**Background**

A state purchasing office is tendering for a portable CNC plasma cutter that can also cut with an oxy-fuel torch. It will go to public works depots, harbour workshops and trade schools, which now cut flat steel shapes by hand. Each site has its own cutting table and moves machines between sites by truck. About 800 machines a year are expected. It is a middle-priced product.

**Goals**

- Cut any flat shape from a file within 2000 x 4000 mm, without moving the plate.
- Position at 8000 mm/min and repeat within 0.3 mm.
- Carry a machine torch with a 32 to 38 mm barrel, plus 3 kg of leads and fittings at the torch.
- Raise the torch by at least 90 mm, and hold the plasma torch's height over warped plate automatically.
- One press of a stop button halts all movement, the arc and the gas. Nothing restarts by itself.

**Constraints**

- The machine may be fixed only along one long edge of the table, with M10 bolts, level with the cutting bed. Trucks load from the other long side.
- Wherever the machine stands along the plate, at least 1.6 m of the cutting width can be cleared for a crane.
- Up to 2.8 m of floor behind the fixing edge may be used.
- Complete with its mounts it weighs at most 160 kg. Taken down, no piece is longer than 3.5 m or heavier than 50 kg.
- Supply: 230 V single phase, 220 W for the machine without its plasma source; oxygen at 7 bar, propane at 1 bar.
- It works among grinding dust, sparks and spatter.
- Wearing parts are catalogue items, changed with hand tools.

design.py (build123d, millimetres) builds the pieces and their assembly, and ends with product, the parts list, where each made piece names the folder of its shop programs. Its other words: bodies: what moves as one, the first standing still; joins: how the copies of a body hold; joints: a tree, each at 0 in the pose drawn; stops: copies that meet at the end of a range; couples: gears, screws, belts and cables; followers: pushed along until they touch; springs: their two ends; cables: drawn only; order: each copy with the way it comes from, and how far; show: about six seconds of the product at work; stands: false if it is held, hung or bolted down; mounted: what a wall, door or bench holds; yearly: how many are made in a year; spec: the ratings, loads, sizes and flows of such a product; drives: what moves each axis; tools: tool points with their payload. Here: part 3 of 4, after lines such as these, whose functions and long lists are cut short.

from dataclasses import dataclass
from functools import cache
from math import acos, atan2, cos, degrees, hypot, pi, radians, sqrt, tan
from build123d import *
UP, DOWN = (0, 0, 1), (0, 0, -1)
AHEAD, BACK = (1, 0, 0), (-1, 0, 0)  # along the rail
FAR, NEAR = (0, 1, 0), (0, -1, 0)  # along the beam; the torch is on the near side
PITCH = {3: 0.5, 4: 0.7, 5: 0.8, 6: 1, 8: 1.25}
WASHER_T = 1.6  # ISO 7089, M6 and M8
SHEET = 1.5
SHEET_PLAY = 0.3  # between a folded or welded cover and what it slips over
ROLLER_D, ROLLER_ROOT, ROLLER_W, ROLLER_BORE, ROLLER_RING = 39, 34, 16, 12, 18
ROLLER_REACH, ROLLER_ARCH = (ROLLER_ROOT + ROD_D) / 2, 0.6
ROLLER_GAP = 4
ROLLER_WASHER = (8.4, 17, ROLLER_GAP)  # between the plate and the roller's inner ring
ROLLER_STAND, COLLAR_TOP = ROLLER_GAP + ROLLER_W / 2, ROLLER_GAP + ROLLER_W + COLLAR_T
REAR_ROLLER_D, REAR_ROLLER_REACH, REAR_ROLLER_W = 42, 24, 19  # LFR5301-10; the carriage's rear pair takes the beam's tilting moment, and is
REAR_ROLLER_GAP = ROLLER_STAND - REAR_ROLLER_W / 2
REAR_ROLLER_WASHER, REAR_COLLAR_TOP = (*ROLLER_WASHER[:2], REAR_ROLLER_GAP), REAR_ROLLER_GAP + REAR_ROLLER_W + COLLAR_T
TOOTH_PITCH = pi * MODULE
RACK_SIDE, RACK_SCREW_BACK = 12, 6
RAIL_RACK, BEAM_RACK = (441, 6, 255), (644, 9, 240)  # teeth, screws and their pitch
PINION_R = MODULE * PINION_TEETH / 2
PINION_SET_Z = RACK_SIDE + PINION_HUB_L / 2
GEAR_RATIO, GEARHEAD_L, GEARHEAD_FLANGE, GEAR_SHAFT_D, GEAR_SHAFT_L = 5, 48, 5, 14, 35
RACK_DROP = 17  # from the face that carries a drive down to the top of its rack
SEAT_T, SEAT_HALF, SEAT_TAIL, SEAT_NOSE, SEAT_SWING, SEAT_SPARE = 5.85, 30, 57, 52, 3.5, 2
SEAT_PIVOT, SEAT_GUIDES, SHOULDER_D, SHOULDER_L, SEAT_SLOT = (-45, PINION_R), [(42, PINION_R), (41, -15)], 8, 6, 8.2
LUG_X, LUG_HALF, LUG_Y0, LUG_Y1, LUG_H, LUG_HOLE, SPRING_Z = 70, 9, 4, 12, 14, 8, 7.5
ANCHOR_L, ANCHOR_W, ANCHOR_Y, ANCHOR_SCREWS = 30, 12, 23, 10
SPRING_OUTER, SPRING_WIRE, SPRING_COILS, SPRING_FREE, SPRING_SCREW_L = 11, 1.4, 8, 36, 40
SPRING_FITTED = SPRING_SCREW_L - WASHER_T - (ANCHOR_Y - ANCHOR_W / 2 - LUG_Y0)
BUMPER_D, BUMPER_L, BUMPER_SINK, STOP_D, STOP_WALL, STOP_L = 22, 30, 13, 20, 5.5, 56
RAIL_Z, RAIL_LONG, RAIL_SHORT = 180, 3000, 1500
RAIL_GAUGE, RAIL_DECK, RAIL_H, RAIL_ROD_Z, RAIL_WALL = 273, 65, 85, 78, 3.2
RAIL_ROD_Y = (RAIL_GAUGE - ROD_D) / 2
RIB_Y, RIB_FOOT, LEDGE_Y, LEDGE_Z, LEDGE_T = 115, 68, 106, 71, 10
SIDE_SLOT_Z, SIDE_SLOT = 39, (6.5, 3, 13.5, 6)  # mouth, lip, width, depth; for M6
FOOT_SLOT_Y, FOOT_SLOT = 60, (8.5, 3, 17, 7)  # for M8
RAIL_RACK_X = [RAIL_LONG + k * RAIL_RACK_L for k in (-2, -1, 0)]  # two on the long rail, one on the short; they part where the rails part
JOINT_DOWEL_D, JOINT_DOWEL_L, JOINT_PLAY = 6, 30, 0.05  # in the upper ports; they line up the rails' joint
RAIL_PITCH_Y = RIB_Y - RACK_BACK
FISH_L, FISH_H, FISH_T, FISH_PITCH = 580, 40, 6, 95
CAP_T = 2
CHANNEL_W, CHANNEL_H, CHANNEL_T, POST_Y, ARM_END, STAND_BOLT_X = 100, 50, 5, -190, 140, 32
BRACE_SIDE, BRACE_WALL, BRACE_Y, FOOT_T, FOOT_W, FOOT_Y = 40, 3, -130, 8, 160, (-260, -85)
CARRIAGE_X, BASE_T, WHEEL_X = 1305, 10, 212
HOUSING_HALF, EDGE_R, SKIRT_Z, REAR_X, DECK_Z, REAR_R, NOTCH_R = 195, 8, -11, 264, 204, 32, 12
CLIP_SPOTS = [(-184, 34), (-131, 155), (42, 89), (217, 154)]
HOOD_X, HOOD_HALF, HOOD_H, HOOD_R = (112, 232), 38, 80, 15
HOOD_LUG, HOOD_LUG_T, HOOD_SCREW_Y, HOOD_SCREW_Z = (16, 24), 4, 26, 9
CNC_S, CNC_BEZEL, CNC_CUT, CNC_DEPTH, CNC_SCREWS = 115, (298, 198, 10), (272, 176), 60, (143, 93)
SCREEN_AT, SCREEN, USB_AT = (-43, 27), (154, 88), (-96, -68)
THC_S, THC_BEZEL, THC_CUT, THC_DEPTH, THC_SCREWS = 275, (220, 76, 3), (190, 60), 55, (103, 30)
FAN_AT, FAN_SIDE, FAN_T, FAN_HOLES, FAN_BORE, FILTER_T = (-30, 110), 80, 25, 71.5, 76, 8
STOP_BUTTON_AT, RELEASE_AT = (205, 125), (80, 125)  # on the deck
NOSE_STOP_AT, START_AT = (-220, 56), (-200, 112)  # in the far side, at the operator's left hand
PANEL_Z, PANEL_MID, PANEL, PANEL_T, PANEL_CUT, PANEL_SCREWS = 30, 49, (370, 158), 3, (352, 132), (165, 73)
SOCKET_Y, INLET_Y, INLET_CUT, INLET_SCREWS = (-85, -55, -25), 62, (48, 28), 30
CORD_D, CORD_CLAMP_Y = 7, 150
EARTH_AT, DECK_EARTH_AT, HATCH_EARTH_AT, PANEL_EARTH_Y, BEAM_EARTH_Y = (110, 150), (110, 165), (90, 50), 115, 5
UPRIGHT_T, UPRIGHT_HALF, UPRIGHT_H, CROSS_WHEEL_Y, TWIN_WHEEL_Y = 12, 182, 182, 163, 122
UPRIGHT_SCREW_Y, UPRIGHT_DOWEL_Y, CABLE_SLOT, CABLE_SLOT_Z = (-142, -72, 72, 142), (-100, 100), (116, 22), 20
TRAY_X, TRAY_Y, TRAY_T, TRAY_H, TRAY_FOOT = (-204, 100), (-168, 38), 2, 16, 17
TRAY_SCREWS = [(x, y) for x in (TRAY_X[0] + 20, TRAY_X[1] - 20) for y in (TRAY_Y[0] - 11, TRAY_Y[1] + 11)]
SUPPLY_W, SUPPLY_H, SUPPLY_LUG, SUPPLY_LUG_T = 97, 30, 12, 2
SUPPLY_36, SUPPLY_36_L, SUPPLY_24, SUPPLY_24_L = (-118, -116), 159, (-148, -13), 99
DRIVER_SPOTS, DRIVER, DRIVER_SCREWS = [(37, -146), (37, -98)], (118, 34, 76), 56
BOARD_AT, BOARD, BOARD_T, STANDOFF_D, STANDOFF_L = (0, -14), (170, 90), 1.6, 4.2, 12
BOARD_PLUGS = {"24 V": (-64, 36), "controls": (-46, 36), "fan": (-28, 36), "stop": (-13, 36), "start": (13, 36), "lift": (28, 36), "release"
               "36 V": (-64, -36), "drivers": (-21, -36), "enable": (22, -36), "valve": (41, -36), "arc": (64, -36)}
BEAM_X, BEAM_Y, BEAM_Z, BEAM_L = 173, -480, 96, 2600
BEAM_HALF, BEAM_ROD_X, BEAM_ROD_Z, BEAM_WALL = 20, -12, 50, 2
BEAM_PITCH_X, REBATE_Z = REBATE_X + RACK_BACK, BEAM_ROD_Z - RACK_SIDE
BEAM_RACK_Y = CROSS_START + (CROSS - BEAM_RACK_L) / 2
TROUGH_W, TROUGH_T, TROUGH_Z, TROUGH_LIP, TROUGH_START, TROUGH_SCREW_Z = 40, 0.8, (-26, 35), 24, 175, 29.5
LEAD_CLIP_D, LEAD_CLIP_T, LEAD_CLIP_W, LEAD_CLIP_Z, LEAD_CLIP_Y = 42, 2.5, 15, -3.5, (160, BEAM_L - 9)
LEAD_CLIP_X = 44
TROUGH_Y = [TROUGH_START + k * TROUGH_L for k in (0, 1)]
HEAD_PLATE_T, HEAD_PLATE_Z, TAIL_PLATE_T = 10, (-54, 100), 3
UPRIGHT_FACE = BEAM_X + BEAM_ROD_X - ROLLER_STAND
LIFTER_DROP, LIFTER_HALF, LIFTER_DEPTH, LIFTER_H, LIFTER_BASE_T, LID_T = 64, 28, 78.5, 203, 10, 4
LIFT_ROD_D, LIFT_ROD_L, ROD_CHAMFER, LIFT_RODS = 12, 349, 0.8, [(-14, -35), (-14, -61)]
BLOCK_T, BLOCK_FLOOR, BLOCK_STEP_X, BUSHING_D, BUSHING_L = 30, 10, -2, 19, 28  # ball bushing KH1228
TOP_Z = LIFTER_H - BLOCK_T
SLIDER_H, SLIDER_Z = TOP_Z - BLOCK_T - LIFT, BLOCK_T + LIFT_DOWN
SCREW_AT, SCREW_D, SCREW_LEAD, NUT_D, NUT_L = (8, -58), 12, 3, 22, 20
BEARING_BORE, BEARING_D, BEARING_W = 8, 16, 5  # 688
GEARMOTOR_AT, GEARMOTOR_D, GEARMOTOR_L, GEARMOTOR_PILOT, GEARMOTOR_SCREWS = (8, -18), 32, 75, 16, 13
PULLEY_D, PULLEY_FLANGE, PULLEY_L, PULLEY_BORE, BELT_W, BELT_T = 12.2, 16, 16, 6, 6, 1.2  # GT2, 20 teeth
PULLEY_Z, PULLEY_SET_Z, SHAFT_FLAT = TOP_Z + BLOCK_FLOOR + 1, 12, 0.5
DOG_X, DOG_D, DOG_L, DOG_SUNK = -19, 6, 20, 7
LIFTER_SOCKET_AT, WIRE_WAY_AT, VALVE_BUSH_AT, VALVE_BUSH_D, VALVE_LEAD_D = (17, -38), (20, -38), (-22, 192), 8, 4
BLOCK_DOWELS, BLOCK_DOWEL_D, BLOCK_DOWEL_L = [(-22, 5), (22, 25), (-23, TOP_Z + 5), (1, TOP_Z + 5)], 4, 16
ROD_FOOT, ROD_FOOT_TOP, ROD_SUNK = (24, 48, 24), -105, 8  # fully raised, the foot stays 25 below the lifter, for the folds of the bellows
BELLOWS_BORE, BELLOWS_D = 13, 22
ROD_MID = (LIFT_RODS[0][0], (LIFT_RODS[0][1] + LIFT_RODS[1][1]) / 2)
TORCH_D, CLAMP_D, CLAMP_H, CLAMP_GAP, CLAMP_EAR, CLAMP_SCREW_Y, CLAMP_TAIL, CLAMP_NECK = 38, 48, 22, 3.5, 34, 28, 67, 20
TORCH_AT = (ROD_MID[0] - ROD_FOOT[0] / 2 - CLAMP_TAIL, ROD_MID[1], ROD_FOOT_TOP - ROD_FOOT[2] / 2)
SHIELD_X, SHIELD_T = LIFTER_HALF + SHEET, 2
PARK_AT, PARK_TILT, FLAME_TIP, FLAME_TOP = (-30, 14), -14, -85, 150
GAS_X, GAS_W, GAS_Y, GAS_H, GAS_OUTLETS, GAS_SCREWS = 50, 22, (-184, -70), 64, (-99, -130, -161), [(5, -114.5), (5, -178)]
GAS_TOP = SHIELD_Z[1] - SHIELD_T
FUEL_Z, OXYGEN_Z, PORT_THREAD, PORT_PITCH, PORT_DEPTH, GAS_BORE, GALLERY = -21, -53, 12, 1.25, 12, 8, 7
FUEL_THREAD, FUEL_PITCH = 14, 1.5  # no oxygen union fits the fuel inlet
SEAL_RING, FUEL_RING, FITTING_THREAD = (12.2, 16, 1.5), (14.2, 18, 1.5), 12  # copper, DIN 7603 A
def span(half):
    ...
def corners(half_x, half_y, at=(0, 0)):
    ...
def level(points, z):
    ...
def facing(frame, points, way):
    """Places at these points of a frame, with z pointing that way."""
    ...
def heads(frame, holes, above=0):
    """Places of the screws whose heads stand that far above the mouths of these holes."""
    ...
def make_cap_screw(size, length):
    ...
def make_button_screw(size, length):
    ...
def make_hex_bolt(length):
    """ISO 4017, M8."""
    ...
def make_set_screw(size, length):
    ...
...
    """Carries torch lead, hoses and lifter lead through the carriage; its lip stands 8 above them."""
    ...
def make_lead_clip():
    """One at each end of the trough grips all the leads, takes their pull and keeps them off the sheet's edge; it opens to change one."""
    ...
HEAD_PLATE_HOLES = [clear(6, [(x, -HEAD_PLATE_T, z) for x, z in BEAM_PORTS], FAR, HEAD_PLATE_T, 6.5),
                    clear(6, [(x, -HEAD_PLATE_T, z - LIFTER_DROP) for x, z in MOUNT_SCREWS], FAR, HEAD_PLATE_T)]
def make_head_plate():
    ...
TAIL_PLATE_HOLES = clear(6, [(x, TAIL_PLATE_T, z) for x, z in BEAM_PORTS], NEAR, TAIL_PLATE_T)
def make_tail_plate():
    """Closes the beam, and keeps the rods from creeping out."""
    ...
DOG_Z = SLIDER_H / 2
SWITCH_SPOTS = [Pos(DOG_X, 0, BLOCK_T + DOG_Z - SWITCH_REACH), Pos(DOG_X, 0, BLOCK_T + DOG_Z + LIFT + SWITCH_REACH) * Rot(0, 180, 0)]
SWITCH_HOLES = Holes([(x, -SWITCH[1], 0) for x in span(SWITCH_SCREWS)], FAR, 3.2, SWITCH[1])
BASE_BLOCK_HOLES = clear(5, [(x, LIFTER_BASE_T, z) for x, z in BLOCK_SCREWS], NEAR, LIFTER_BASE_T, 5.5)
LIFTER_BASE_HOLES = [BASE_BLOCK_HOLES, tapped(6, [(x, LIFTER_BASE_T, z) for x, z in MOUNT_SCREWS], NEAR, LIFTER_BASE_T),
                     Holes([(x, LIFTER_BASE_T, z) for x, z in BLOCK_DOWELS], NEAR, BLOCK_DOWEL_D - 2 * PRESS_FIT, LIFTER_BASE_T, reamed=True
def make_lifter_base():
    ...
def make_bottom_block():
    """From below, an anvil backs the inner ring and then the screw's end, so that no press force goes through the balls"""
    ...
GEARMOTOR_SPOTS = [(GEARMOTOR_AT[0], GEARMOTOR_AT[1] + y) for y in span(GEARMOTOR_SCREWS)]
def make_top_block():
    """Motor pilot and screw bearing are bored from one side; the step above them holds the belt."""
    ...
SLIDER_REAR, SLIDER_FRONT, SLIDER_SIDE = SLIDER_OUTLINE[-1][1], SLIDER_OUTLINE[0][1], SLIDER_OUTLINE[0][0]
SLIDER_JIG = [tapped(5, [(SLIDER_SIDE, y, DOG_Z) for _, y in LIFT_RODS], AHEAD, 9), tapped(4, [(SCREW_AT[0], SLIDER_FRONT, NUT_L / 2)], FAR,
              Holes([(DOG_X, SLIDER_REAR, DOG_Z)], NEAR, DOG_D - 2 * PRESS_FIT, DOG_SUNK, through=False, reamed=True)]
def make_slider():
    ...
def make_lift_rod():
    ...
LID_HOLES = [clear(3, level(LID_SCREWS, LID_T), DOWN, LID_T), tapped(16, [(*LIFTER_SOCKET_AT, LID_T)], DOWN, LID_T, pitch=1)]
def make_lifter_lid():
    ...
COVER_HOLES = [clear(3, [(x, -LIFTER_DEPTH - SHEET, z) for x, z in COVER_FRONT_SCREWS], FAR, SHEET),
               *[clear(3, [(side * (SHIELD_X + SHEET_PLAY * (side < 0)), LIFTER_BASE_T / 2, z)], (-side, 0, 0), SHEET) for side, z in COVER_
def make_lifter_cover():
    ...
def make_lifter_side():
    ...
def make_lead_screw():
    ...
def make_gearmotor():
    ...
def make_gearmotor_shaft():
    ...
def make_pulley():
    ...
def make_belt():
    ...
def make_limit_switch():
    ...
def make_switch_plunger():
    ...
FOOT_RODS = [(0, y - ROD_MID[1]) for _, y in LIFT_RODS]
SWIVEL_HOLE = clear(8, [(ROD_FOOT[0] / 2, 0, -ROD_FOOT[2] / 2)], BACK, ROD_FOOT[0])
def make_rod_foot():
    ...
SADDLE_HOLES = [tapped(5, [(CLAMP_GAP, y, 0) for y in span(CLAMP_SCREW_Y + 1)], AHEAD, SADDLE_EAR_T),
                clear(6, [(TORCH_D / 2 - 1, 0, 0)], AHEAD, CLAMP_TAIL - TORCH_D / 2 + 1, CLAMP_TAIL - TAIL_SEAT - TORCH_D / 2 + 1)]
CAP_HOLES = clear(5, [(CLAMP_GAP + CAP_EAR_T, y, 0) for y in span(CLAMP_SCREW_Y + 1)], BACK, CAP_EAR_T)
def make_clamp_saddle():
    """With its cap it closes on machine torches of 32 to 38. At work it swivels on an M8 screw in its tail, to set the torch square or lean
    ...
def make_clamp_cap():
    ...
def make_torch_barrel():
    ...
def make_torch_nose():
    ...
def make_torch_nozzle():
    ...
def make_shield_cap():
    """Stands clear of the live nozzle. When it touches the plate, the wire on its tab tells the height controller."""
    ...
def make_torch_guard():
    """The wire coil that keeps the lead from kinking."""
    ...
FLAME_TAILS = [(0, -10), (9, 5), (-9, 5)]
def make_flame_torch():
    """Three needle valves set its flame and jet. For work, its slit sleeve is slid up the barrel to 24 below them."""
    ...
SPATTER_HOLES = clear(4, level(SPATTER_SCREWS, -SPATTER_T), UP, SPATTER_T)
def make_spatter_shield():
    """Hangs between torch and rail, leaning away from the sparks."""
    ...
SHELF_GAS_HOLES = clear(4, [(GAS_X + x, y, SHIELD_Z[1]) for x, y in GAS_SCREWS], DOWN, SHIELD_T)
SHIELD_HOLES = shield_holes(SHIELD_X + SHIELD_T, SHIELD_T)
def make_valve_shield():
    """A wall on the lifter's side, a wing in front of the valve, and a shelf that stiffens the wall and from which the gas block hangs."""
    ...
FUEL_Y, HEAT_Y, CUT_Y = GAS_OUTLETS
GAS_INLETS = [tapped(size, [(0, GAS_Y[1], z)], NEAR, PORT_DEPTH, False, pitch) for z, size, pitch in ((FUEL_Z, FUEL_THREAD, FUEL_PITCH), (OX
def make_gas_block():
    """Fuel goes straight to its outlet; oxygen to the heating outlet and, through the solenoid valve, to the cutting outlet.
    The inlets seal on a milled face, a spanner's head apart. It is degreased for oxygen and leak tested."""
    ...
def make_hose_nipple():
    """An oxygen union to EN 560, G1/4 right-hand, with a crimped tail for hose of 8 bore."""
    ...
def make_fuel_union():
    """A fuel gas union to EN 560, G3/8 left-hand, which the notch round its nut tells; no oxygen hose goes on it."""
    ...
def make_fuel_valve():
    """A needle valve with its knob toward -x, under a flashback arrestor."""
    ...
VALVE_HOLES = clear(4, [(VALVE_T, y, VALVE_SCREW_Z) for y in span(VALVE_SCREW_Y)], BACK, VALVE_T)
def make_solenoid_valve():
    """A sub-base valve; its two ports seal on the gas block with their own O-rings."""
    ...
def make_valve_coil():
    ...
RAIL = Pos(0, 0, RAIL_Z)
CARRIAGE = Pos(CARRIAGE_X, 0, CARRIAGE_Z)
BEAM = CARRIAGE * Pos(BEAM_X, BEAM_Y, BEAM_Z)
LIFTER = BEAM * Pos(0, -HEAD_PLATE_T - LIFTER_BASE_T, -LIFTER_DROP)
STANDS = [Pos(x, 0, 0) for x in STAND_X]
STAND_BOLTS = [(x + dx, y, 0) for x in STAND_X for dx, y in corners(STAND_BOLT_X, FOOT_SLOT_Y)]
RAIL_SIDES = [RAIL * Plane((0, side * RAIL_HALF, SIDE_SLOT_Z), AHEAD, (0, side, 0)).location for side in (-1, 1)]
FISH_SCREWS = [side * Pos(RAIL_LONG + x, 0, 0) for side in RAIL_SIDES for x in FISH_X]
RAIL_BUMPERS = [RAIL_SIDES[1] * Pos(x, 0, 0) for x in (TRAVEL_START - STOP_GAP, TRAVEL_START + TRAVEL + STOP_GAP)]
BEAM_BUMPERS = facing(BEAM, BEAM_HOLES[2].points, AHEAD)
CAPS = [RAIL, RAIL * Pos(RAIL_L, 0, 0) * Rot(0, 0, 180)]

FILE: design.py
RACKS = [RAIL * Pos(x, RAIL_PITCH_Y, LEDGE_Z) for x in RAIL_RACK_X]
CROSS_RACK = BEAM * Pos(BEAM_PITCH_X, BEAM_RACK_Y, REBATE_Z) * Rot(0, 0, 90)
ROLLERS = [CARRIAGE * at for at in TRAVEL_ROLLERS + CROSS_ROLLERS]
PLAIN_ROLLERS = [k for k in range(len(ROLLERS)) if k not in REAR_PAIR]
COLLAR_TOPS = [REAR_COLLAR_TOP if k in REAR_PAIR else COLLAR_TOP for k in range(len(ROLLERS))]
BUSHES = [(at * Pos(0, 0, top) * Rot(180, 0, 0), throw) for at, top, throw in zip(ROLLERS, COLLAR_TOPS, TRAVEL_THROWS + CROSS_THROWS)]
ROLLER_BOLTS = [CARRIAGE * at for at in TRAVEL_BOLTS + CROSS_BOLTS]
STOPS = facing(CARRIAGE, [(*TRAVEL_STOP, -BASE_T)], DOWN) + facing(CARRIAGE, [(*CROSS_STOP, 0)], UP)
DRIVES = [CARRIAGE * TRAVEL_DRIVE, CARRIAGE * CROSS_DRIVE]
MOTORS = [at * Pos(0, 0, SEAT_T) for at in DRIVES]
# A pinion has a tooth in the middle of the rack's gap wherever a whole number of pitches lies behind it.
PINION_TURNS = [Rot(0, 0, 90 + degrees(run % TOOTH_PITCH / PINION_R)) for run in (CARRIAGE_X - RAIL_RACK_X[0], -BEAM_Y - BEAM_RACK_Y)]
PINIONS = [at * Pos(0, 0, -RACK_DROP - RACK_SIDE) * turn for at, turn in zip(DRIVES, PINION_TURNS)]
SPRINGS = [at * Plane((LUG_X, LUG_Y0, SPRING_Z), z_dir=NEAR).location for at in DRIVES]
ANCHORS = [at * Pos(LUG_X, ANCHOR_Y, 0) for at in DRIVES]
ON_CONSOLE, ON_REAR = CARRIAGE * CONSOLE.location, CARRIAGE * REAR_WALL.location
CNC, THC, ON_PANEL = ON_CONSOLE * Pos(0, CNC_S, 0), ON_CONSOLE * Pos(0, THC_S, 0), ON_REAR * Pos(0, 0, PANEL_T)
INSIDE = Pos(0, 0, -SHEET) * Rot(180, 0, 0)
SOCKETS = [ON_PANEL * Pos(y, 0, 0) for y in SOCKET_Y]
DECK = CARRIAGE * Pos(0, 0, DECK_Z)
DECK_STOP, RELEASE = (DECK * Pos(*at, 0) for at in (STOP_BUTTON_AT, RELEASE_AT))
NOSE_STOP, START = facing(CARRIAGE, [(x, HOUSING_HALF, z) for x, z in (NOSE_STOP_AT, START_AT)], FAR)
FAN = CARRIAGE * Plane((FAN_AT[0], HOUSING_HALF + SHEET, FAN_AT[1]), AHEAD, FAR).location
HATCH_SCREWS = facing(CARRIAGE, [(x, HOUSING_HALF, z) for x, z in HATCH_SPOTS], FAR)
# Each stud's place at its flush head, with z along it, and that sheet's thickness. The last points outward, for the beam's earth wire.
EARTH_STUDS = [(facing(DECK, [(*DECK_EARTH_AT, 0)], DOWN)[0], SHEET), (facing(CARRIAGE, [(HATCH_EARTH_AT[0], HOUSING_HALF + SHEET, HATCH_EARTH_AT[1])], NEAR)[0], SHEET),
               (facing(ON_REAR, PANEL_STUD_HOLE.points, DOWN)[0], PANEL_T), (ON_REAR * Pos(BEAM_EARTH_Y, 0, 0), PANEL_T)]
CLIPS = [CARRIAGE * Plane((x, -HOUSING_HALF + SHEET, z), BACK, FAR).location for x, z in CLIP_SPOTS]
CORD_CLAMP = ON_PANEL * Pos(CORD_CLAMP_Y, 0, 0)
SLIDER = LIFTER * Pos(0, 0, SLIDER_Z)
SCREW, GEARMOTOR = LIFTER * Pos(*SCREW_AT, 0), LIFTER * Pos(*GEARMOTOR_AT, 0)
BEARINGS = [SCREW * Pos(0, 0, z) for z in (BLOCK_T - BEARING_W, TOP_Z)]
PULLEYS = [at * Pos(0, 0, PULLEY_Z) for at in (SCREW, GEARMOTOR)]
LID = LIFTER * Pos(0, 0, LIFTER_H)
LIFTER_SOCKET = LID * Pos(*LIFTER_SOCKET_AT, LID_T)
FOOT = LIFTER * Pos(*ROD_MID, ROD_FOOT_TOP)
BELLOWS = [FOOT * Pos(*p, 0) for p in FOOT_RODS]  # longer when free, they always press against foot and lifter
TORCH = LIFTER * Pos(TORCH_AT)
FLAME = LIFTER * Pos(SHIELD_X + SHIELD_T + CLAMP_TAIL, *PARK_AT) * Rot(PARK_TILT, 0, 0)
CLAMPS = [TORCH, FLAME * Rot(0, 0, 180)]
CLAMP_CAPS = [at * Rot(0, 0, 180) for at in CLAMPS]
GAS = LIFTER * Pos(GAS_X, 0, GAS_TOP)
VALVE = GAS * Pos(GAS_W / 2, CUT_Y, 0)

PORTS = facing(GAS, [(0, y, 0) for y in GAS_OUTLETS], UP) + heads(GAS, GAS_INLETS[1]) + heads(GAS, GAS_INLETS[0])
FITTINGS = [at * Pos(0, 0, SEAL_RING[2]) for at in PORTS]

if __name__ == "__main__":
    cap, button, set_screw = make_cap_screw, make_button_screw, make_set_screw
    foot, post, arm, brace = make_stand_foot(), make_stand_post(), make_stand_arm(), make_stand_brace()
    long_rod, short_rod, beam_rod = make_guide_rod(RAIL_LONG), make_guide_rod(RAIL_SHORT), make_guide_rod(BEAM_L)
    foot_nut, side_nut, fishplate, end_cap = make_slot_nut(8, FOOT_SLOT), make_slot_nut(6, SIDE_SLOT), make_fishplate(), make_end_cap()
    rail_rack, pinion, bumper = make_rack(), make_pinion(), make_bumper()
    tyre, rear_tyre = make_roller_tyre(ROLLER_D, ROLLER_REACH, ROLLER_W), make_roller_tyre(REAR_ROLLER_D, REAR_ROLLER_REACH, REAR_ROLLER_W)
    concentric, eccentric, washer = make_concentric_bush(), make_eccentric_bush(), make_ring(8.4, 16, WASHER_T)
    stepper, gearhead, gearhead_shaft, seat, anchor = make_stepper(), make_gearhead(), make_gearhead_shaft(), make_motor_seat(), make_spring_anchor()
    stop_button, push_button, lead_clip = make_stop_button(), make_push_button(), make_lead_clip()
    dowel, cheek, clinch, clip, driver = make_dowel(6, 20), make_hood_cheek(), make_clinch_nut(), make_cable_clip(9), make_driver()
    socket, plug, socket_nut = make_socket(16), make_plug(16), make_panel_nut(16)
    lift_rod, pulley, switch, plunger = make_lift_rod(), make_pulley(), make_limit_switch(), make_switch_plunger()
    saddle, clamp_cap, nipple = make_clamp_saddle(), make_clamp_cap(), make_hose_nipple()
    keypads = [CNC * Pos(*middle, CNC_BEZEL[2] - 2) * make_keypad(size, keys) for middle, size, keys in KEY_FIELDS]

    assembly = Compound(children=[
        RAIL * make_long_rail(),  # Long rail-1
        RAIL * Pos(RAIL_LONG, 0, 0) * make_short_rail(),  # Short rail-1
        *[RAIL * Pos(0, y, RAIL_ROD_Z) * long_rod for y in span(RAIL_ROD_Y)],  # Long rod
        *[RAIL * Pos(RAIL_LONG, y, RAIL_ROD_Z) * short_rod for y in span(RAIL_ROD_Y)],  # Short rod
        *[at * make_dowel(JOINT_DOWEL_D, JOINT_DOWEL_L) for at in facing(RAIL, [(RAIL_LONG - JOINT_DOWEL_L / 2, y, z) for y, z in JOINT_PORTS], AHEAD)],  # Joint dowel
        *[at * foot for at in STANDS],  # Stand foot
        *[at * Pos(0, POST_Y, FOOT_T) * Rot(0, 0, 180) * post for at in STANDS],  # Stand post
        *[at * Pos(0, POST_Y, RAIL_Z) * Rot(-90, 0, 0) * arm for at in STANDS],  # Stand arm
        *[at * Pos(0, BRACE_Y, FOOT_T) * Rot(-45, 0, 0) * brace for at in STANDS],  # Stand brace
        *[RAIL * Pos(p) * Pos(0, 0, FOOT_SLOT[1]) * Rot(180, 0, 0) * foot_nut for p in STAND_BOLTS],  # Foot nut
        *[at * Pos(0, 0, CHANNEL_T) * washer for at in facing(RAIL, STAND_BOLTS, DOWN)],  # Stand washer
        *[at * Pos(0, 0, CHANNEL_T + WASHER_T) * make_hex_bolt(16) for at in facing(RAIL, STAND_BOLTS, DOWN)],  # Stand bolt
        *[at * Pos(RAIL_LONG, 0, 0) * fishplate for at in RAIL_SIDES],  # Fishplate
        *[at * Pos(0, 0, -SIDE_SLOT[1]) * side_nut for at in FISH_SCREWS + RAIL_BUMPERS],  # Side nut
        *[at * Pos(0, 0, FISH_T) * button(6, 14) for at in FISH_SCREWS],  # Fishplate screw
        *[at * end_cap for at in CAPS],  # End cap
        *[at * cap(6, 16) for end in CAPS for at in facing(end, [(-CAP_T, y, z) for y, z in RAIL_PORTS], BACK)],  # End cap screw
        *[at * rail_rack for at in RACKS],  # Rack
        CROSS_RACK * make_beam_rack(),  # Beam rack-1
        *[at * button(4, 20) for place, kind in (*zip(RACKS, 3 * [RAIL_RACK]), (CROSS_RACK, BEAM_RACK)) for at in heads(place, rack_holes(kind))],  # Rack screw
        *[at * bumper for at in RAIL_BUMPERS + BEAM_BUMPERS],  # Bumper
        *[at * Pos(0, 0, BUMPER_L - BUMPER_SINK) * cap(6, 25) for at in RAIL_BUMPERS + BEAM_BUMPERS],  # Bumper screw

        CARRIAGE * make_base_plate(),  # Base plate-1
        CARRIAGE * make_upright(),  # Upright-1
        *[CARRIAGE * Pos(UPRIGHT_X, y, -BASE_T) * dowel for y in UPRIGHT_DOWEL_Y],  # Dowel
        *[at * cap(6, 25) for at in heads(CARRIAGE, UPRIGHT_SCREWS)],  # Upright screw
        CARRIAGE * Plane((UPRIGHT_FACE - UPRIGHT_T, 0, CABLE_SLOT_Z), FAR, AHEAD).location * make_grommet(),  # Grommet-1
        CARRIAGE * make_motor_shelf(),  # Motor shelf-1
        *[at * cap(5, 25) for at in heads(CARRIAGE, SHELF_SCREWS)],  # Shelf screw
        *[at * concentric for at, throw in BUSHES if not throw],  # Concentric bush
        *[at * eccentric for at, throw in BUSHES if throw],  # Eccentric bush
        *[ROLLERS[k] * Pos(0, 0, ROLLER_GAP) * make_ring(ROLLER_BORE, ROLLER_RING, ROLLER_W) for k in PLAIN_ROLLERS],  # Roller inner ring
        *[ROLLERS[k] * Pos(0, 0, ROLLER_GAP) * tyre for k in PLAIN_ROLLERS],  # Roller
        *[ROLLER_BOLTS[k] * make_ring(*ROLLER_WASHER) for k in PLAIN_ROLLERS],  # Roller washer
        *[ROLLERS[k] * Pos(0, 0, REAR_ROLLER_GAP) * make_ring(ROLLER_BORE, ROLLER_RING, REAR_ROLLER_W) for k in REAR_PAIR],  # Rear roller inner ring
        *[ROLLERS[k] * Pos(0, 0, REAR_ROLLER_GAP) * rear_tyre for k in REAR_PAIR],  # Rear roller
        *[ROLLER_BOLTS[k] * make_ring(*REAR_ROLLER_WASHER) for k in REAR_PAIR],  # Rear roller washer
        *[at * Pos(0, 0, top) * make_hex_bolt(40) for at, top in zip(ROLLER_BOLTS, COLLAR_TOPS)],  # Roller bolt
        *[at * make_stop_sleeve() for at in STOPS],  # Stop sleeve
        *[at * Pos(0, 0, STOP_L) * cap(8, 65) for at in STOPS],  # Stop screw
        *[at * seat for at in DRIVES],  # Motor seat
        *[at * Pos(*p, 0) * make_shoulder_screw(SHOULDER_D, SHOULDER_L) for at in DRIVES for p in (SEAT_PIVOT, *SEAT_GUIDES)],  # Shoulder screw
        *[at * stepper for at in MOTORS],  # Stepper
        *[at * gearhead for at in MOTORS],  # Gearhead
        *[at * turn * gearhead_shaft for at, turn in zip(MOTORS, PINION_TURNS)],  # Gearhead shaft
        *[at * Pos(*p, GEARHEAD_FLANGE) * cap(5, 10) for at in MOTORS for p in STEPPER_SCREWS],  # Stepper screw
        *[at * pinion for at in PINIONS],  # Pinion
        *[at * set_screw(4, 5) for place in PINIONS for at in facing(place, [(0, GEAR_SHAFT_D / 2 + 5, PINION_SET_Z)], FAR)],  # Pinion screw
        *[at * anchor for at in ANCHORS],  # Spring anchor
        *[at * cap(4, 20) for place in ANCHORS for at in heads(place, ANCHOR_HOLES)],  # Anchor screw
        *[at * make_seat_spring() for at in SPRINGS],  # Seat spring
        *[at * Pos(0, 0, SPRING_FITTED) * make_ring(6.4, 12, WASHER_T) for at in SPRINGS],  # Spring washer
        *[at * Pos(0, 0, SPRING_FITTED + WASHER_T - SPRING_SCREW_L) * make_shoulder_screw(6, SPRING_SCREW_L) for at in SPRINGS],  # Spring screw

        CARRIAGE * make_tray(),  # Tray-1
        *[CARRIAGE * Pos(*p, TRAY_T) * button(4, 10) for p in TRAY_SCREWS],  # Tray screw
        CARRIAGE * Pos(*EARTH_AT, 0) * cap(4, 8),  # Earth screw-1
        CARRIAGE * Pos(*SUPPLY_36, TRAY_H) * make_supply(SUPPLY_36_L),  # Drive supply-1
        CARRIAGE * Pos(*SUPPLY_24, TRAY_H) * make_supply(SUPPLY_24_L),  # Control supply-1
        *[at * clinch for at in facing(CARRIAGE * Pos(0, 0, -TRAY_T), SUPPLY_HOLES.points, DOWN)],  # Supply nut
        *[at * button(4, 8) for at in heads(CARRIAGE, SUPPLY_HOLES, SUPPLY_LUG_T)],  # Supply screw
        *[CARRIAGE * Pos(*p, TRAY_H) * driver for p in DRIVER_SPOTS],  # Stepper driver
        *[at * clinch for at in facing(CARRIAGE * Pos(0, 0, -TRAY_T), DRIVER_HOLES.points, DOWN)],  # Driver nut
        *[at * button(4, 8) for at in heads(CARRIAGE, DRIVER_HOLES, 3)],  # Driver screw
        *[CARRIAGE * Pos(*p, TRAY_H - TRAY_T) * make_ring(3, STANDOFF_D, STANDOFF_L) for p in BOARD_SPOTS],  # Standoff
        CARRIAGE * Pos(*BOARD_AT, TRAY_H - TRAY_T + STANDOFF_L) * make_relay_board(),  # Relay board-1
        *[CARRIAGE * Pos(*p, TRAY_H - TRAY_T + STANDOFF_L + BOARD_T) * button(3, 6) for p in BOARD_SPOTS],  # Board screw

        CARRIAGE * make_near_side(),  # Near side-1
        CARRIAGE * make_far_side(),  # Far side-1
        CARRIAGE * make_console_skin(),  # Console skin-1
        CARRIAGE * make_deck_skin(),  # Deck skin-1
        *[DECK * Plane((x + side * (SHEET + SHEET_PLAY), -side * HOOD_SCREW_Y, 0), (0, side, 0), (side, 0, 0)).location * make_hood_lug() for x, side in zip(HOOD_X, (1, -1))],  # Hood lug
        DECK * make_hood_band(),  # Hood band-1
        *[DECK * Pos(0, y, 0) * cheek for y in span(HOOD_HALF - SHEET / 2)],  # Hood cheek
        *[at * button(4, 6) for holes in HOOD_HOLES for at in heads(DECK, holes)],  # Hood screw
        *[at * button(4, 10) for holes in SKIRT_THREADS for at in heads(CARRIAGE, holes, SHEET + SHEET_PLAY)],  # Skirt screw
        *[ON_CONSOLE * Pos(*p, 0) * INSIDE * clinch for p in CNC_SPOTS + THC_SPOTS],  # Console nut
        *[ON_REAR * Pos(*p, 0) * INSIDE * clinch for p in PANEL_SPOTS],  # Panel nut
        heads(CARRIAGE, ACCESS_HOLE)[0] * make_blanking_plug(),  # Blanking plug-1
        CNC * make_cnc_unit(),  # CNC unit-1
        CNC * Pos(*SCREEN_AT, CNC_BEZEL[2] - 5) * make_glass(SCREEN),  # CNC screen-1
        keypads[0],  # Main keypad-1
        keypads[1],  # Process keypad-1
        keypads[2],  # Function keypad-1
        CNC * Pos(*USB_AT, CNC_BEZEL[2]) * make_usb_stick(),  # USB stick-1
        *[ON_CONSOLE * Pos(*p, CNC_BEZEL[2] - 2.5) * button(4, 12) for p in CNC_SPOTS],  # CNC screw
        THC * make_height_controller(),  # Height controller-1
        THC * Pos(*THC_DISPLAY_AT, THC_BEZEL[2] - 1.5) * make_glass(THC_DISPLAY),  # Height display-1
        *[ON_CONSOLE * Pos(*p, THC_BEZEL[2]) * button(4, 8) for p in THC_SPOTS],  # Controller screw
        *[at * INSIDE * clinch for at in HATCH_SCREWS],  # Hatch nut
        CARRIAGE * make_hatch(),  # Hatch-1
        *[at * Pos(0, 0, SHEET) * button(4, 8) for at in HATCH_SCREWS],  # Hatch screw
        *[at * make_clinch_stud() for at, _ in EARTH_STUDS],  # Earth stud
        *[at * Pos(0, 0, sheet) * make_ring(4.3, 9, 0.8) for at, sheet in EARTH_STUDS],  # Earth washer
        *[at * Pos(0, 0, sheet + 0.8) * make_nut(4, 7, 3.2) for at, sheet in EARTH_STUDS],  # Earth nut
        FAN * INSIDE * make_fan(),  # Fan-1
        FAN * make_fan_filter(),  # Fan filter-1
        *[FAN * Pos(*p, FILTER_T) * button(4, 20) for p in corners(FAN_HOLES / 2, FAN_HOLES / 2)],  # Fan screw
        *[at * stop_button for at in (DECK_STOP, NOSE_STOP)],  # Stop button
        *[at * INSIDE * make_panel_nut(22) for at in (DECK_STOP, NOSE_STOP)],  # Stop button nut
        RELEASE * push_button,  # Release button-1
        RELEASE * INSIDE * socket_nut,  # Release button nut-1
        START * push_button,  # Start button-1
        START * INSIDE * socket_nut,  # Start button nut-1
        *[at * clip for at in CLIPS],  # Cable clip
        CORD_CLAMP * make_cable_clip(CORD_D),  # Cord clamp-1
        *[at * INSIDE * button(4, 8) for at in CLIPS + [CORD_CLAMP * Pos(0, 0, SHEET - PANEL_T)]],  # Clip screw
        ON_REAR * make_socket_panel(),  # Socket panel-1
        *[ON_PANEL * Pos(*p, 0) * button(4, 8) for p in PANEL_SPOTS],  # Panel screw
        SOCKETS[0] * socket,  # Touch socket-1
        SOCKETS[1] * socket,  # Lifter socket-2
        SOCKETS[2] * socket,  # Socket-1
        *[at * Pos(0, 0, -PANEL_T) * Rot(180, 0, 0) * socket_nut for at in SOCKETS],  # Socket nut
        SOCKETS[0] * plug,  # Touch plug-1
        SOCKETS[1] * plug,  # Lifter plug-2
        SOCKETS[2] * plug,  # Plug-1
        ON_PANEL * Pos(INLET_Y, 0, 0) * make_inlet(),  # Mains inlet-1
        *[at * button(3, 6) for at in heads(ON_REAR, INLET_THREADS, 3)],  # Inlet screw
        ON_PANEL * Pos(INLET_Y + MAINS_PLUG_X, 0, 0) * make_mains_plug(),  # Mains plug-1

        BEAM * make_beam(),  # Beam-1
        *[BEAM * Pos(BEAM_ROD_X, 0, z) * Rot(0, 0, 90) * beam_rod for z in span(BEAM_ROD_Z)],  # Beam rod
        *[BEAM * Pos(0, y, 0) * make_trough() for y in TROUGH_Y],  # Trough
        *[at * button(4, 6) for at in heads(BEAM, BEAM_HOLES[1], TROUGH_T)],  # Trough screw
        *[BEAM * Pos(0, y, 0) * lead_clip for y in LEAD_CLIP_Y],  # Lead clip
        *[at * button(6, 12) for at in heads(BEAM, BEAM_HOLES[3], LEAD_CLIP_T)],  # Lead clip screw
        BEAM * make_head_plate(),  # Head plate-1
        *[at * cap(6, 20) for at in heads(BEAM, HEAD_PLATE_HOLES[0])],  # Head plate screw
        BEAM * Pos(0, BEAM_L, 0) * make_tail_plate(),  # Tail plate-1
        *[at * cap(6, 20) for at in heads(BEAM * Pos(0, BEAM_L, 0), TAIL_PLATE_HOLES)],  # Tail plate screw

        LIFTER * make_lifter_base(),  # Lifter base-1
        *[at * cap(6, 20) for at in heads(LIFTER, LIFTER_BASE_HOLES[1], HEAD_PLATE_T)],  # Lifter screw
        LIFTER * make_bottom_block(),  # Bottom block-1
        LIFTER * make_top_block(),  # Top block-1
        *[at * cap(5, 16) for at in heads(LIFTER, BASE_BLOCK_HOLES)],  # Block screw
        *[at * make_dowel(BLOCK_DOWEL_D, BLOCK_DOWEL_L) for at in facing(LIFTER, LIFTER_BASE_HOLES[2].points, NEAR)],  # Block dowel
        *[LIFTER * Pos(*p, z) * make_ring(LIFT_ROD_D + 0.02, BUSHING_D, BUSHING_L) for z in (BLOCK_T - BUSHING_L, TOP_Z) for p in LIFT_RODS],  # Ball bushing
        *[at * make_ring(BEARING_BORE, 10.6, BEARING_W) for at in BEARINGS],  # Bearing inner ring
        *[at * make_ring(10.7, BEARING_D, BEARING_W) for at in BEARINGS],  # Bearing outer ring
        SCREW * make_lead_screw(),  # Lead screw-1
        SCREW * Pos(0, 0, SLIDER_Z) * make_ring(SCREW_D, NUT_D - 0.02, NUT_L),  # Lead nut-1
        GEARMOTOR * make_gearmotor(),  # Gearmotor-1
        GEARMOTOR * make_gearmotor_shaft(),  # Gearmotor shaft-1
        *[LIFTER * Pos(*p, TOP_Z + BLOCK_FLOOR) * cap(3, 16) for p in GEARMOTOR_SPOTS],  # Gearmotor screw
        *[at * pulley for at in PULLEYS],  # Pulley
        *[at * set_screw(3, 5) for place in PULLEYS for at in facing(place, [(PULLEY_BORE / 2 - SHAFT_FLAT + 5, 0, PULLEY_SET_Z)], AHEAD)],  # Pulley screw
        LIFTER * Pos(SCREW_AT[0], (SCREW_AT[1] + GEARMOTOR_AT[1]) / 2, PULLEY_Z + 1.5) * make_belt(),  # Belt-1
        *[LIFTER * at * switch for at in SWITCH_SPOTS],  # Limit switch
        *[LIFTER * at * plunger for at in SWITCH_SPOTS],  # Switch plunger
        *[at * cap(3, 10) for spot in SWITCH_SPOTS for at in heads(LIFTER * spot, SWITCH_HOLES)],  # Switch screw
        SLIDER * make_slider(),  # Slider-1
        *[at * set_screw(5, 6) for at in heads(SLIDER, SLIDER_JIG[0])],  # Rod set screw
        *[at * set_screw(4, 4) for at in heads(SLIDER, SLIDER_JIG[1])],  # Nut set screw
        SLIDER * Plane((DOG_X, SLIDER_REAR - DOG_SUNK, DOG_Z), z_dir=FAR).location * make_dowel(DOG_D, DOG_L),  # Switch dog-1
        *[LIFTER * Pos(*p, ROD_FOOT_TOP - ROD_SUNK) * lift_rod for p in LIFT_RODS],  # Lift rod
        LIFTER * make_lifter_cover(),  # Lifter cover-1
        LIFTER * make_lifter_side(),  # Lifter side-1
        facing(LIFTER, [(SHIELD_X, *VALVE_BUSH_AT)], AHEAD)[0] * make_lead_bush(),  # Valve lead bush-1
        *[at * button(3, 6) for holes in COVER_HOLES for at in heads(LIFTER, holes)],  # Cover screw
        LID * make_lifter_lid(),  # Lifter lid-1
        *[at * button(3, 8) for at in heads(LID, LID_HOLES[0])],  # Lid screw
        LIFTER_SOCKET * socket,  # Lifter socket-1
        LIFTER_SOCKET * plug,  # Lifter plug-1
        *[at * make_ring(BELLOWS_BORE, BELLOWS_D, -ROD_FOOT_TOP) for at in BELLOWS],  # Rod bellows
        FOOT * make_rod_foot(),  # Rod foot-1

        *[at * cap(5, 25) for at in facing(FOOT, level(FOOT_RODS, -ROD_FOOT[2]), DOWN)],  # Rod foot screw
        *[at * saddle for at in CLAMPS],  # Clamp saddle
        heads(FOOT, SWIVEL_HOLE)[0] * cap(8, 40),  # Swivel screw-1
        heads(CLAMPS[1], SADDLE_HOLES[1])[0] * cap(6, 30),  # Parking screw-1
        *[at * clamp_cap for at in CLAMP_CAPS],  # Clamp cap
        *[at * cap(5, 25) for place in CLAMP_CAPS for at in heads(place, CAP_HOLES)],  # Clamp screw
        TORCH * make_torch_barrel(),  # Plasma torch-1
        TORCH * make_torch_nose(),  # Torch nose-1
        TORCH * make_torch_nozzle(),  # Torch nozzle-1
        TORCH * make_shield_cap(),  # Shield cap-1
        TORCH * make_torch_guard(),  # Torch guard-1
        FLAME * make_flame_torch(),  # Flame torch-1
        LIFTER * make_spatter_shield(),  # Spatter shield-1
        *[at * button(4, 10) for at in heads(LIFTER, SPATTER_HOLES)],  # Spatter screw
        LIFTER * make_valve_shield(),  # Valve shield-1
        *[at * button(4, 10) for at in heads(LIFTER, SHIELD_HOLES[0])],  # Shield screw
        GAS * make_gas_block(),  # Gas block-1
        *[at * button(4, 8) for at in heads(LIFTER, SHELF_GAS_HOLES)],  # Gas block screw
        *[at * make_ring(*SEAL_RING) for at in PORTS[:4]],  # Sealing ring
        PORTS[4] * make_ring(*FUEL_RING),  # Fuel ring-1
        FITTINGS[0] * make_fuel_valve(),  # Fuel valve-1
        *[at * nipple for at in FITTINGS[1:3]],  # Hose nipple
        FITTINGS[3] * nipple,  # Oxygen union-1
        FITTINGS[4] * make_fuel_union(),  # Fuel union-1
        VALVE * make_solenoid_valve(),  # Solenoid valve-1
        VALVE * make_valve_coil(),  # Valve coil-1
        *[at * cap(4, 35) for at in heads(VALVE, VALVE_HOLES)],  # Valve screw
    ])


# ================================================================ the product
def some(name, first, last=0):
    """Copies first to last; with one number, copies 1 to that number."""
    return [f"{name}-{k}" for k in (range(first, last + 1) if last else range(1, first + 1))]


def one(*names):
    return [f"{name}-1" for name in names]


def roller_copies(part=""):
    """The copies of a roller, or of its inner ring or washer, in the order of their places."""
    plain, rear = iter(some(f"Roller{part}", len(PLAIN_ROLLERS))), iter(some(f"Rear roller{part}", len(REAR_PAIR)))
    return [next(rear if k in REAR_PAIR else plain) for k in range(len(ROLLERS))]


def spot(frame, point=(0, 0, 0)):
    return list((frame * Pos(point)).position)


def way(frame, direction=UP):
    return list((frame * Pos(direction)).position - frame.position)


def put(copies, source=None, travel=40, **more):
    return {"put": copies, **({"from": list(source), "travel": travel} if source else {}), **more}


def group(name, steps, source, travel, **more):
    """Builds these steps aside, then brings them in as one."""
    return [{"group": name, "steps": steps}, put([f"@{name}"], source, travel, **more)]


def made(name, material, finish, **more):
    return name, {"folder": name.lower().replace(" ", "_"), "material": material, "finish": finish, **more}


def bought(name, what, finish="zinc steel", material=None, grams=None, threads=None, **more):
    extras = {"material": material, "grams": grams, "threads": threads}
    return name, {"bought": what, "finish": finish, **{k: v for k, v in extras.items() if v}, **more}


def thread(d, start, end, male=False, pitch=0):
    return {"male": male, "d": d, "pitch": pitch or PITCH[d], "from": list(start), "to": list(end)}


def upright_threads(d, spots, z0, z1, male=False, pitch=0):
    return [thread(d, (*p, z0), (*p, z1), male, pitch) for p in spots]


def cable(d, finish, *legs, radius=0, shift=0):
    """Legs are (body, frame, corners); each corner is rounded by the radius, or as far as its neighbours allow."""
    bodies = [body for body, _, points in legs for _ in points]
    points = [Vector(spot(frame, p)) + Vector(shift, shift, shift) for _, frame, leg in legs for p in leg]
    runs = [b - a for a, b in zip(points, points[1:])]
    turns = [0, *(tan(radians(a.get_angle(b)) / 2) for a, b in zip(runs, runs[1:])), 0]
    fits = [run.length / max(a + b, 1e-6) for run, a, b in zip(runs, turns, turns[1:])]
    through = [(bodies[0], points[0], runs[0])]
    for k in range(1, len(points) - 1):
        reach = min(radius or 4 * d, fits[k - 1], fits[k]) * turns[k]
        through += [(bodies[k], points[k] - runs[k - 1].normalized() * reach, runs[k - 1]), (bodies[k], points[k] + runs[k].normalized() * reach, runs[k])]
    through.append((bodies[-1], points[-1], runs[-1]))
    kept = [a for a, b in zip(through, through[1:]) if (a[1] - b[1]).length > d / 2] + through[-1:]
    return {"d": d, "finish": finish, "through": [[body, [round(v, 1) for v in p], [round(v, 3) for v in run.normalized()]] for body, p, run in kept]}


def pair(d, colour, *legs):
    """A wire and its black return, side by side."""
    return [cable(d, f"{shade} plastic", *legs, shift=side * 0.36 * d) for shade, side in ((colour, 1), ("black", -1))]


def inside(*points):
    return "carriage", CARRIAGE, points


def on_console(*points):
    return "carriage", ON_CONSOLE, points


def on_head(*points):
    return "beam", LIFTER, points


def board_plug(name, height, leaving=False, aside=0):
    """The last (or first) leg of a lead that stands in a plug of the relay board."""
    x, y = (a + b + c for a, b, c in zip(BOARD_AT, BOARD_PLUGS[name], (aside, 0)))
    return inside(*[(x, y, height), (x, y, TRAY_H - TRAY_T + STANDOFF_L + BOARD_T)][::-1 if leaving else 1])


def terminal(at, length, y, height):
    """The first leg of a lead that leaves a supply's terminal."""
    x = at[0] + length / 2 - 7
    return inside((x, at[1] + y, TRAY_H + SUPPLY_H - 8), (x, at[1] + y, height))


def driver_plug(k, x, height, leaving=False):
    at = (DRIVER_SPOTS[k][0] + x, DRIVER_SPOTS[k][1])
    return inside(*[(*at, height), (*at, TRAY_H + DRIVER[2])][::-1 if leaving else 1])


def to_socket(k, z=0):
    return inside((REAR_X - 36, SOCKET_Y[k], PANEL_Z + z), (REAR_X - 7, SOCKET_Y[k], PANEL_Z + z))


def trough_run(at, start, drop):
    """From before the head's clip, through trough and tail clip, to where it drops to the floor; at is the lead's place in the bundle."""
    return "beam", BEAM, [(LEAD_CLIP_X + at[0], y, LEAD_CLIP_Z + at[1]) for y in (start, BEAM_L + drop)]


def to_floor(at, drop, d, run=300):
    floor = d / 2 - BEAM.position.Z
    return "beam", BEAM, [(LEAD_CLIP_X + x, BEAM_L + drop, floor) for x in (at[0], run)]


def trailing(d, at, drop, lane, start, *first):
    """The legs of a lead from the carriage's rear to the head's clip. It trails on the floor, with slack for the beam's whole stroke."""
    out, floor = first[-1][0], FLOOR + d / 2
    back = [(body, frame, points[::-1]) for body, frame, points in (to_floor(at, drop, d, 680 + lane), trough_run(at, start, drop))]
    return inside(*first, (out, 260, PANEL_Z), (out, 300 - lane, floor), (900 + lane, 640 - 2 * lane, floor)), *back


def beside_torch(turn, *rows):
    """Rows are (radius, height)."""
    return "torch", TORCH * Rot(0, 0, turn), [(r, 0, z) for r, z in rows]


def flame_hose(k, height):
    return "beam", FLAME, [(*FLAME_TAILS[k], height), (*FLAME_TAILS[k], FLAME_TOP)]


ALU, STEEL, DC01, STAINLESS, SHAFT = "aluminium 6061-T6", "mild steel S235", "steel DC01", "stainless steel 304", "hardened shaft steel"
BRIGHT, YELLOW, BLACK, DARK, RUST = "aluminium", "#f2c40c paint", "#26262a paint", "blackened steel", "#4a3a2c paint"
ROLLER = "track roller, U groove for 10 rod, 12 x 39 x 16, sealed, 200 kg"
REAR_ROLLER = "double-row track roller LFR5301-10, U groove for 10 rod, 12 x 42 x 19, sealed, C 13 kN, C0 7.7 kN"
STEPPER = f"stepper motor NEMA 23, 57 x 56, 1.2 N m, 2.8 A, with planetary gearbox {GEAR_RATIO}:1, 10 arcmin, keyed shaft 14 x 35, 500 N radial at 20 mm"
CNC_UNIT = "CNC cutting controller with 7-inch screen, 24 V 15 W"
THC_UNIT = "arc-voltage torch height controller with motor bridge and touch input, for a 1:50 input, 24 V 5 W"
LEAD_SCREW = "lead screw Tr12x3 with bronze nut and machined ends"
GEARMOTOR_UNIT = "DC motor with planetary gear, 32 mm, 24 V 18 W, 830 rpm, 0.12 N m"
PLASMA_TORCH = "machine plasma torch 200 A, water cooled, barrel 38, with insulated shield cap for touch sensing"
SOLENOID = "solenoid valve for oxygen, 24 V 6 W, 1.4 MPa"
LIMIT_SWITCH = "sealed long-stroke plunger microswitch, 24 V 0.1 A"
GX16_2, GX16_6 = (f"keyed round connector GX16, {poles} poles, socket and plug" for poles in (2, 6))
GX16_7, INLET = "keyed round connector GX16, 7 poles, clamp for a 7 mm lead, socket and plug", "IEC C14 inlet 230 V with switch, 3 A fuse and filter, and its C13 plug"
FASTENERS = {"Stand washer": "ISO7089 M8", "Stand bolt": "ISO4017 M8x16", "Fishplate screw": "ISO7380 M6x14", "Rack screw": "ISO7380 M4x20", "Bumper screw": "ISO4762 M6x25",
             "Dowel": "ISO2338 6x20", "Upright screw": "ISO4762 M6x25", "Shelf screw": "ISO4762 M5x25", "Roller bolt": "ISO4017 M8x40",
             "Joint dowel": "ISO2338 6x30", "Block dowel": "ISO2338 4x16", "Lead clip screw": "ISO7380 M6x12",
             "Stop screw": "ISO4762 M8x65", "Stepper screw": "ISO4762 M5x10", "Pinion screw": "ISO4026 M4x5", "Anchor screw": "ISO4762 M4x20", "Spring washer": "ISO7089 M6",
             "Tray screw": "ISO7380 M4x10", "Supply nut": "CLINCH M4", "Supply screw": "ISO7380 M4x8", "Driver nut": "CLINCH M4", "Driver screw": "ISO7380 M4x8",
             "Earth screw": "ISO4762 M4x8", "Earth stud": "STUD M4x10", "Earth washer": "ISO7089 M4", "Earth nut": "ISO4032 M4", "Hatch nut": "CLINCH M4", "Hatch screw": "ISO7380 M4x8",
             "Standoff": "STANDOFF M3x12", "Board screw": "ISO7380 M3x6", "Console nut": "CLINCH M4", "Panel nut": "CLINCH M4", "Controller screw": "ISO7380 M4x8",
             "Fan screw": "ISO7380 M4x20", "Panel screw": "ISO7380 M4x8", "Hood screw": "ISO7380 M4x6", "Inlet screw": "ISO7380 M3x6", "Trough screw": "ISO7380 M4x6", "Head plate screw": "ISO4762 M6x20",
             "Tail plate screw": "ISO4762 M6x20", "Lifter screw": "ISO4762 M6x20", "Block screw": "ISO4762 M5x16", "Gearmotor screw": "ISO4762 M3x16", "Pulley screw": "ISO4026 M3x5",
             "Switch screw": "ISO4762 M3x10", "Rod set screw": "ISO4026 M5x6", "Nut set screw": "ISO4026 M4x4", "Switch dog": "ISO2338 6x20", "Cover screw": "ISO7380 M3x6",
             "Lid screw": "ISO7380 M3x8", "Rod foot screw": "ISO4762 M5x25", "Swivel screw": "ISO4762 M8x40", "Parking screw": "ISO4762 M6x30", "Clamp screw": "ISO4762 M5x25", "Spatter screw": "ISO7380 M4x10",
             "Shield screw": "ISO7380 M4x10", "Gas block screw": "ISO7380 M4x8", "Valve screw": "ISO4762 M4x35", "Bearing inner ring": "BEARING 688", "Bearing outer ring": "BEARING 688"}
MIDDLE = [(0, 0)]
GAS_THREAD = upright_threads(PORT_THREAD, MIDDLE, 0, -FITTING_THREAD, True, PORT_PITCH)
PIECES = dict([
    *[made(name, alloy, BRIGHT, set=True) for name, alloy in (("Long rail", "aluminium 6063-T6"), ("Short rail", "aluminium 6063-T6"), ("Beam", ALU))],
    *[made(name, SHAFT, "chrome") for name in ("Long rod", "Short rod", "Beam rod", "Lift rod")],
    *[made(f"Stand {name}", STEEL, RUST) for name in ("foot", "post", "arm", "brace")],
    *[made(name, STAINLESS, "stainless steel") for name in ("Fishplate", "Trough", "Spatter shield", "Valve shield")],
    *[made(name, DC01, YELLOW) for name in ("Near side", "Far side", "Console skin", "Deck skin", "Hatch", "Hood band", "Hood cheek", "Hood lug")],
    *[made(name, DC01, BLACK) for name in ("End cap", "Socket panel")], *[made(name, "aluminium 5052-H32", BLACK) for name in ("Lifter cover", "Lifter side")],
    *[made(name, ALU, BRIGHT) for name in ("Base plate", "Upright", "Motor shelf", "Motor seat", "Spring anchor", "Head plate", "Tail plate", "Lifter base", "Bottom block",
                                           "Top block", "Slider", "Lifter lid", "Rod foot", "Clamp saddle", "Clamp cap")],
    *[made(name, "free-cutting steel 11SMnPb30", "zinc steel") for name in ("Concentric bush", "Eccentric bush")],
    *[made(name, "steel C45", DARK) for name in ("Rack", "Beam rack")],
    made("Pinion", "case-hardening steel 16MnCr5", DARK), made("Stop sleeve", STEEL, "zinc steel"), made("Gas block", "brass C360", "brass"),
    made("Seat spring", "spring steel", DARK), made("Tray", "galvanised steel DX51D", "zinc steel"), made("Relay board", "FR4", "green plastic"),
    *[bought(name, what) for name, what in FASTENERS.items()],
    bought("End cap screw", "ISO4762 M6x16", DARK), bought("Skirt screw", "ISO7380 M4x10", DARK), bought("CNC screw", "ISO7380 M4x12", DARK), bought("Clip screw", "ISO7380 M4x8", "#d9a80a paint"),
    bought("Foot nut", "T-slot nut M8", material="steel", threads=upright_threads(8, MIDDLE, 0, 0.8 - FOOT_SLOT[3])),
    bought("Side nut", "T-slot nut M6", material="steel", threads=upright_threads(6, MIDDLE, 0, 0.8 - SIDE_SLOT[3])),
    bought("Shoulder screw", "socket shoulder screw M6, shoulder 8 x 6", DARK, "steel", threads=upright_threads(6, MIDDLE, 0, -9, True)),
    bought("Spring screw", "socket shoulder screw M5, shoulder 6 x 40", DARK, "steel", threads=upright_threads(5, MIDDLE, 0, -9.5, True)),
    bought("Roller washer", "hardened washer 8.4 x 17 x 4", material="steel"), bought("Rear roller washer", "hardened washer 8.4 x 17 x 2.5", material="steel"),
    bought("Lead clip", "rubber-lined P-clip DIN 3016, 42 x 15, for M6", "black rubber", "steel", 30),
    bought("Blanking plug", "snap-in blanking plug for a 14 mm hole", "black plastic", "LDPE"), bought("Valve lead bush", "strain relief bush for a 4 mm lead", "black plastic", "PA6"),
    bought("Fuel ring", "copper sealing ring DIN 7603 A 14 x 18 x 1.5", "copper", "copper"),
    bought("Bumper", "rubber bumper 22 x 30 with steel sleeve", "black rubber", "rubber NR", 16),
    bought("Grommet", "oblong rubber grommet for a slot 116 x 22", "black rubber", "rubber EPDM"), bought("Sealing ring", "copper sealing ring DIN 7603 A 12 x 16 x 1.5", "copper", "copper"),
    bought("Roller", ROLLER, "steel", "steel", 88), bought("Roller inner ring", ROLLER, "steel", "steel", 18),
    bought("Rear roller", REAR_ROLLER, "steel", "steel", 114), bought("Rear roller inner ring", REAR_ROLLER, "steel", "steel", 21),
    bought("Stepper", STEPPER, BLACK, "steel", 700), bought("Gearhead", STEPPER, BRIGHT, "steel", 620), bought("Gearhead shaft", STEPPER, "steel", "steel", 80),
    bought("Drive supply", "enclosed power supply 230 V to 36 V, 150 W", BRIGHT, "aluminium", 480),
    bought("Control supply", "enclosed power supply 230 V to 24 V, 75 W", BRIGHT, "aluminium", 250),
    bought("Stepper driver", "microstepping driver 20 to 50 V, 4.2 A", BLACK, "aluminium", 280),
    bought("CNC unit", CNC_UNIT, "#8c8a88 paint", "aluminium", 1900), bought("CNC screen", CNC_UNIT, "#55585c plastic", "glass", 120),
    *[bought(f"{name} keypad", CNC_UNIT, "#d8dade plastic", "PET", 15) for name in ("Main", "Process", "Function")],
    bought("USB stick", "USB memory stick", "black plastic", "ABS", 8),
    bought("Height controller", THC_UNIT, "#dcdad2 paint", "aluminium", 650), bought("Height display", THC_UNIT, "#d5d8b0 plastic", "glass", 25),
    bought("Fan", "fan 80 x 25, 24 V 2 W", "black plastic", "PBT-GF30", 80, upright_threads(4, corners(FAN_HOLES / 2, FAN_HOLES / 2), 0, FAN_T)),
    bought("Fan filter", "fan guard with filter mat, 80 mm", "black plastic", "ABS", 25),
    bought("Stop button", "emergency stop button 22 mm, latching, normally closed, 24 V 3 A", "red plastic", "PA6", 45, upright_threads(22, MIDDLE, 0, -12, True, 1)),
    bought("Stop button nut", "panel nut M22 x 1", material="brass", threads=upright_threads(22, MIDDLE, 0, 3, pitch=1)),
    bought("Release button", "latching push button 16 mm, 24 V 3 A", "chrome", "brass", 18, upright_threads(16, MIDDLE, 0, -12, True, 1)),
    bought("Start button", "push button 16 mm, normally open, 24 V 3 A", "green plastic", "brass", 18, upright_threads(16, MIDDLE, 0, -12, True, 1)),
    *[bought(name, "panel nut M16 x 1", material="brass", threads=upright_threads(16, MIDDLE, 0, 3, pitch=1)) for name in ("Release button nut", "Start button nut", "Socket nut")],
    bought("Cable clip", "screw-on cable clip with M4 insert", "white plastic", "PA6", 2, upright_threads(4, MIDDLE, 0, 9)),
    bought("Cord clamp", "strain relief clamp for a 7 mm cord, with M4 insert", "black plastic", "PA6", 2, upright_threads(4, MIDDLE, 0, 9)),
    bought("Socket", GX16_6, "chrome", "zinc", 9, upright_threads(16, MIDDLE, 0, -9, True, 1)), bought("Plug", GX16_6, "chrome", "zinc", 16),
    bought("Touch socket", GX16_2, "chrome", "zinc", 9, upright_threads(16, MIDDLE, 0, -9, True, 1)), bought("Touch plug", GX16_2, "chrome", "zinc", 16),
    bought("Lifter socket", GX16_7, "chrome", "zinc", 9, upright_threads(16, MIDDLE, 0, -9, True, 1)), bought("Lifter plug", GX16_7, "chrome", "zinc", 16),
    bought("Mains inlet", INLET, "black plastic", "PA6 V0", 70), bought("Mains plug", INLET, "black plastic", "PVC", 30),
    bought("Ball bushing", "linear ball bushing KH1228, sealed", "steel", "steel", 19),
    bought("Rod bellows", "round bellows 13 x 22 of silicone-coated glass cloth, 22 long when shut, 140 when free", "black rubber", "rubber VMQ", 10),
    bought("Lead screw", LEAD_SCREW, "steel", "steel", 115), bought("Lead nut", LEAD_SCREW, "brass", "phosphor bronze", 45),
    bought("Gearmotor", GEARMOTOR_UNIT, "steel", "steel", 270, upright_threads(3, [(0, y) for y in span(GEARMOTOR_SCREWS)], TOP_Z, TOP_Z - 7)),
    bought("Gearmotor shaft", GEARMOTOR_UNIT, "steel", "steel", 10),
    bought("Pulley", "toothed pulley GT2, 20 teeth, bore 6", BRIGHT, "aluminium", 6, [thread(3, (PULLEY_FLANGE / 2, 0, PULLEY_SET_Z), (PULLEY_BORE / 2, 0, PULLEY_SET_Z))]),
    bought("Belt", "toothed belt GT2, 120 x 6", "black rubber", "rubber CR", 2),
    bought("Limit switch", LIMIT_SWITCH, "black plastic", "PA6", 2), bought("Switch plunger", LIMIT_SWITCH, "white plastic", "acetal (POM)"),
    bought("Plasma torch", PLASMA_TORCH, "stainless steel", "brass", 900), bought("Torch nose", PLASMA_TORCH, "#201a1c plastic", "bakelite", 260),
    *[bought(name, PLASMA_TORCH, "copper", "copper") for name in ("Torch nozzle", "Shield cap")], bought("Torch guard", PLASMA_TORCH, "chrome", "stainless steel", 70),
    bought("Flame torch", "oxy-fuel machine cutting torch with needle valves and sleeve 38", "brass", "brass", 850),
    bought("Fuel valve", "fuel gas needle valve with flashback arrestor, M12 x 1.25", "brass", "brass", 190, GAS_THREAD),
    bought("Hose nipple", "oxygen hose union EN 560 G1/4 right-hand, open bore, stud M12 x 1.25, for 8 bore, degreased", "brass", "brass", 60, GAS_THREAD),
    bought("Oxygen union", "oxygen hose union EN 560 G1/4 right-hand with non-return valve that opens toward the stud, stud M12 x 1.25, for 8 bore, degreased", "brass", "brass", 60, GAS_THREAD),
    bought("Fuel union", "fuel gas hose union EN 560 G3/8 left-hand with non-return valve, stud M14 x 1.5, for 8 bore", "brass", "brass", 75,
           upright_threads(FUEL_THREAD, MIDDLE, 0, -FITTING_THREAD, True, FUEL_PITCH)),
    bought("Solenoid valve", SOLENOID, "brass", "brass", 260), bought("Valve coil", SOLENOID, "#3a3836 plastic", "PA6", 140),
])

AXES = ("travel", "cross")
ROLLER_BODIES = [f"{axis} roller {k + 1}" for axis, places in zip(AXES, (TRAVEL_ROLLERS, CROSS_ROLLERS)) for k in range(len(places))]
PLUNGER_BODIES = ("lower limit", "upper limit")
PANEL_SOCKETS, PANEL_PLUGS = ["Touch socket-1", "Lifter socket-2", "Socket-1"], ["Touch plug-1", "Lifter plug-2", "Plug-1"]
BODIES = {
    "frame": one("Long rail"),
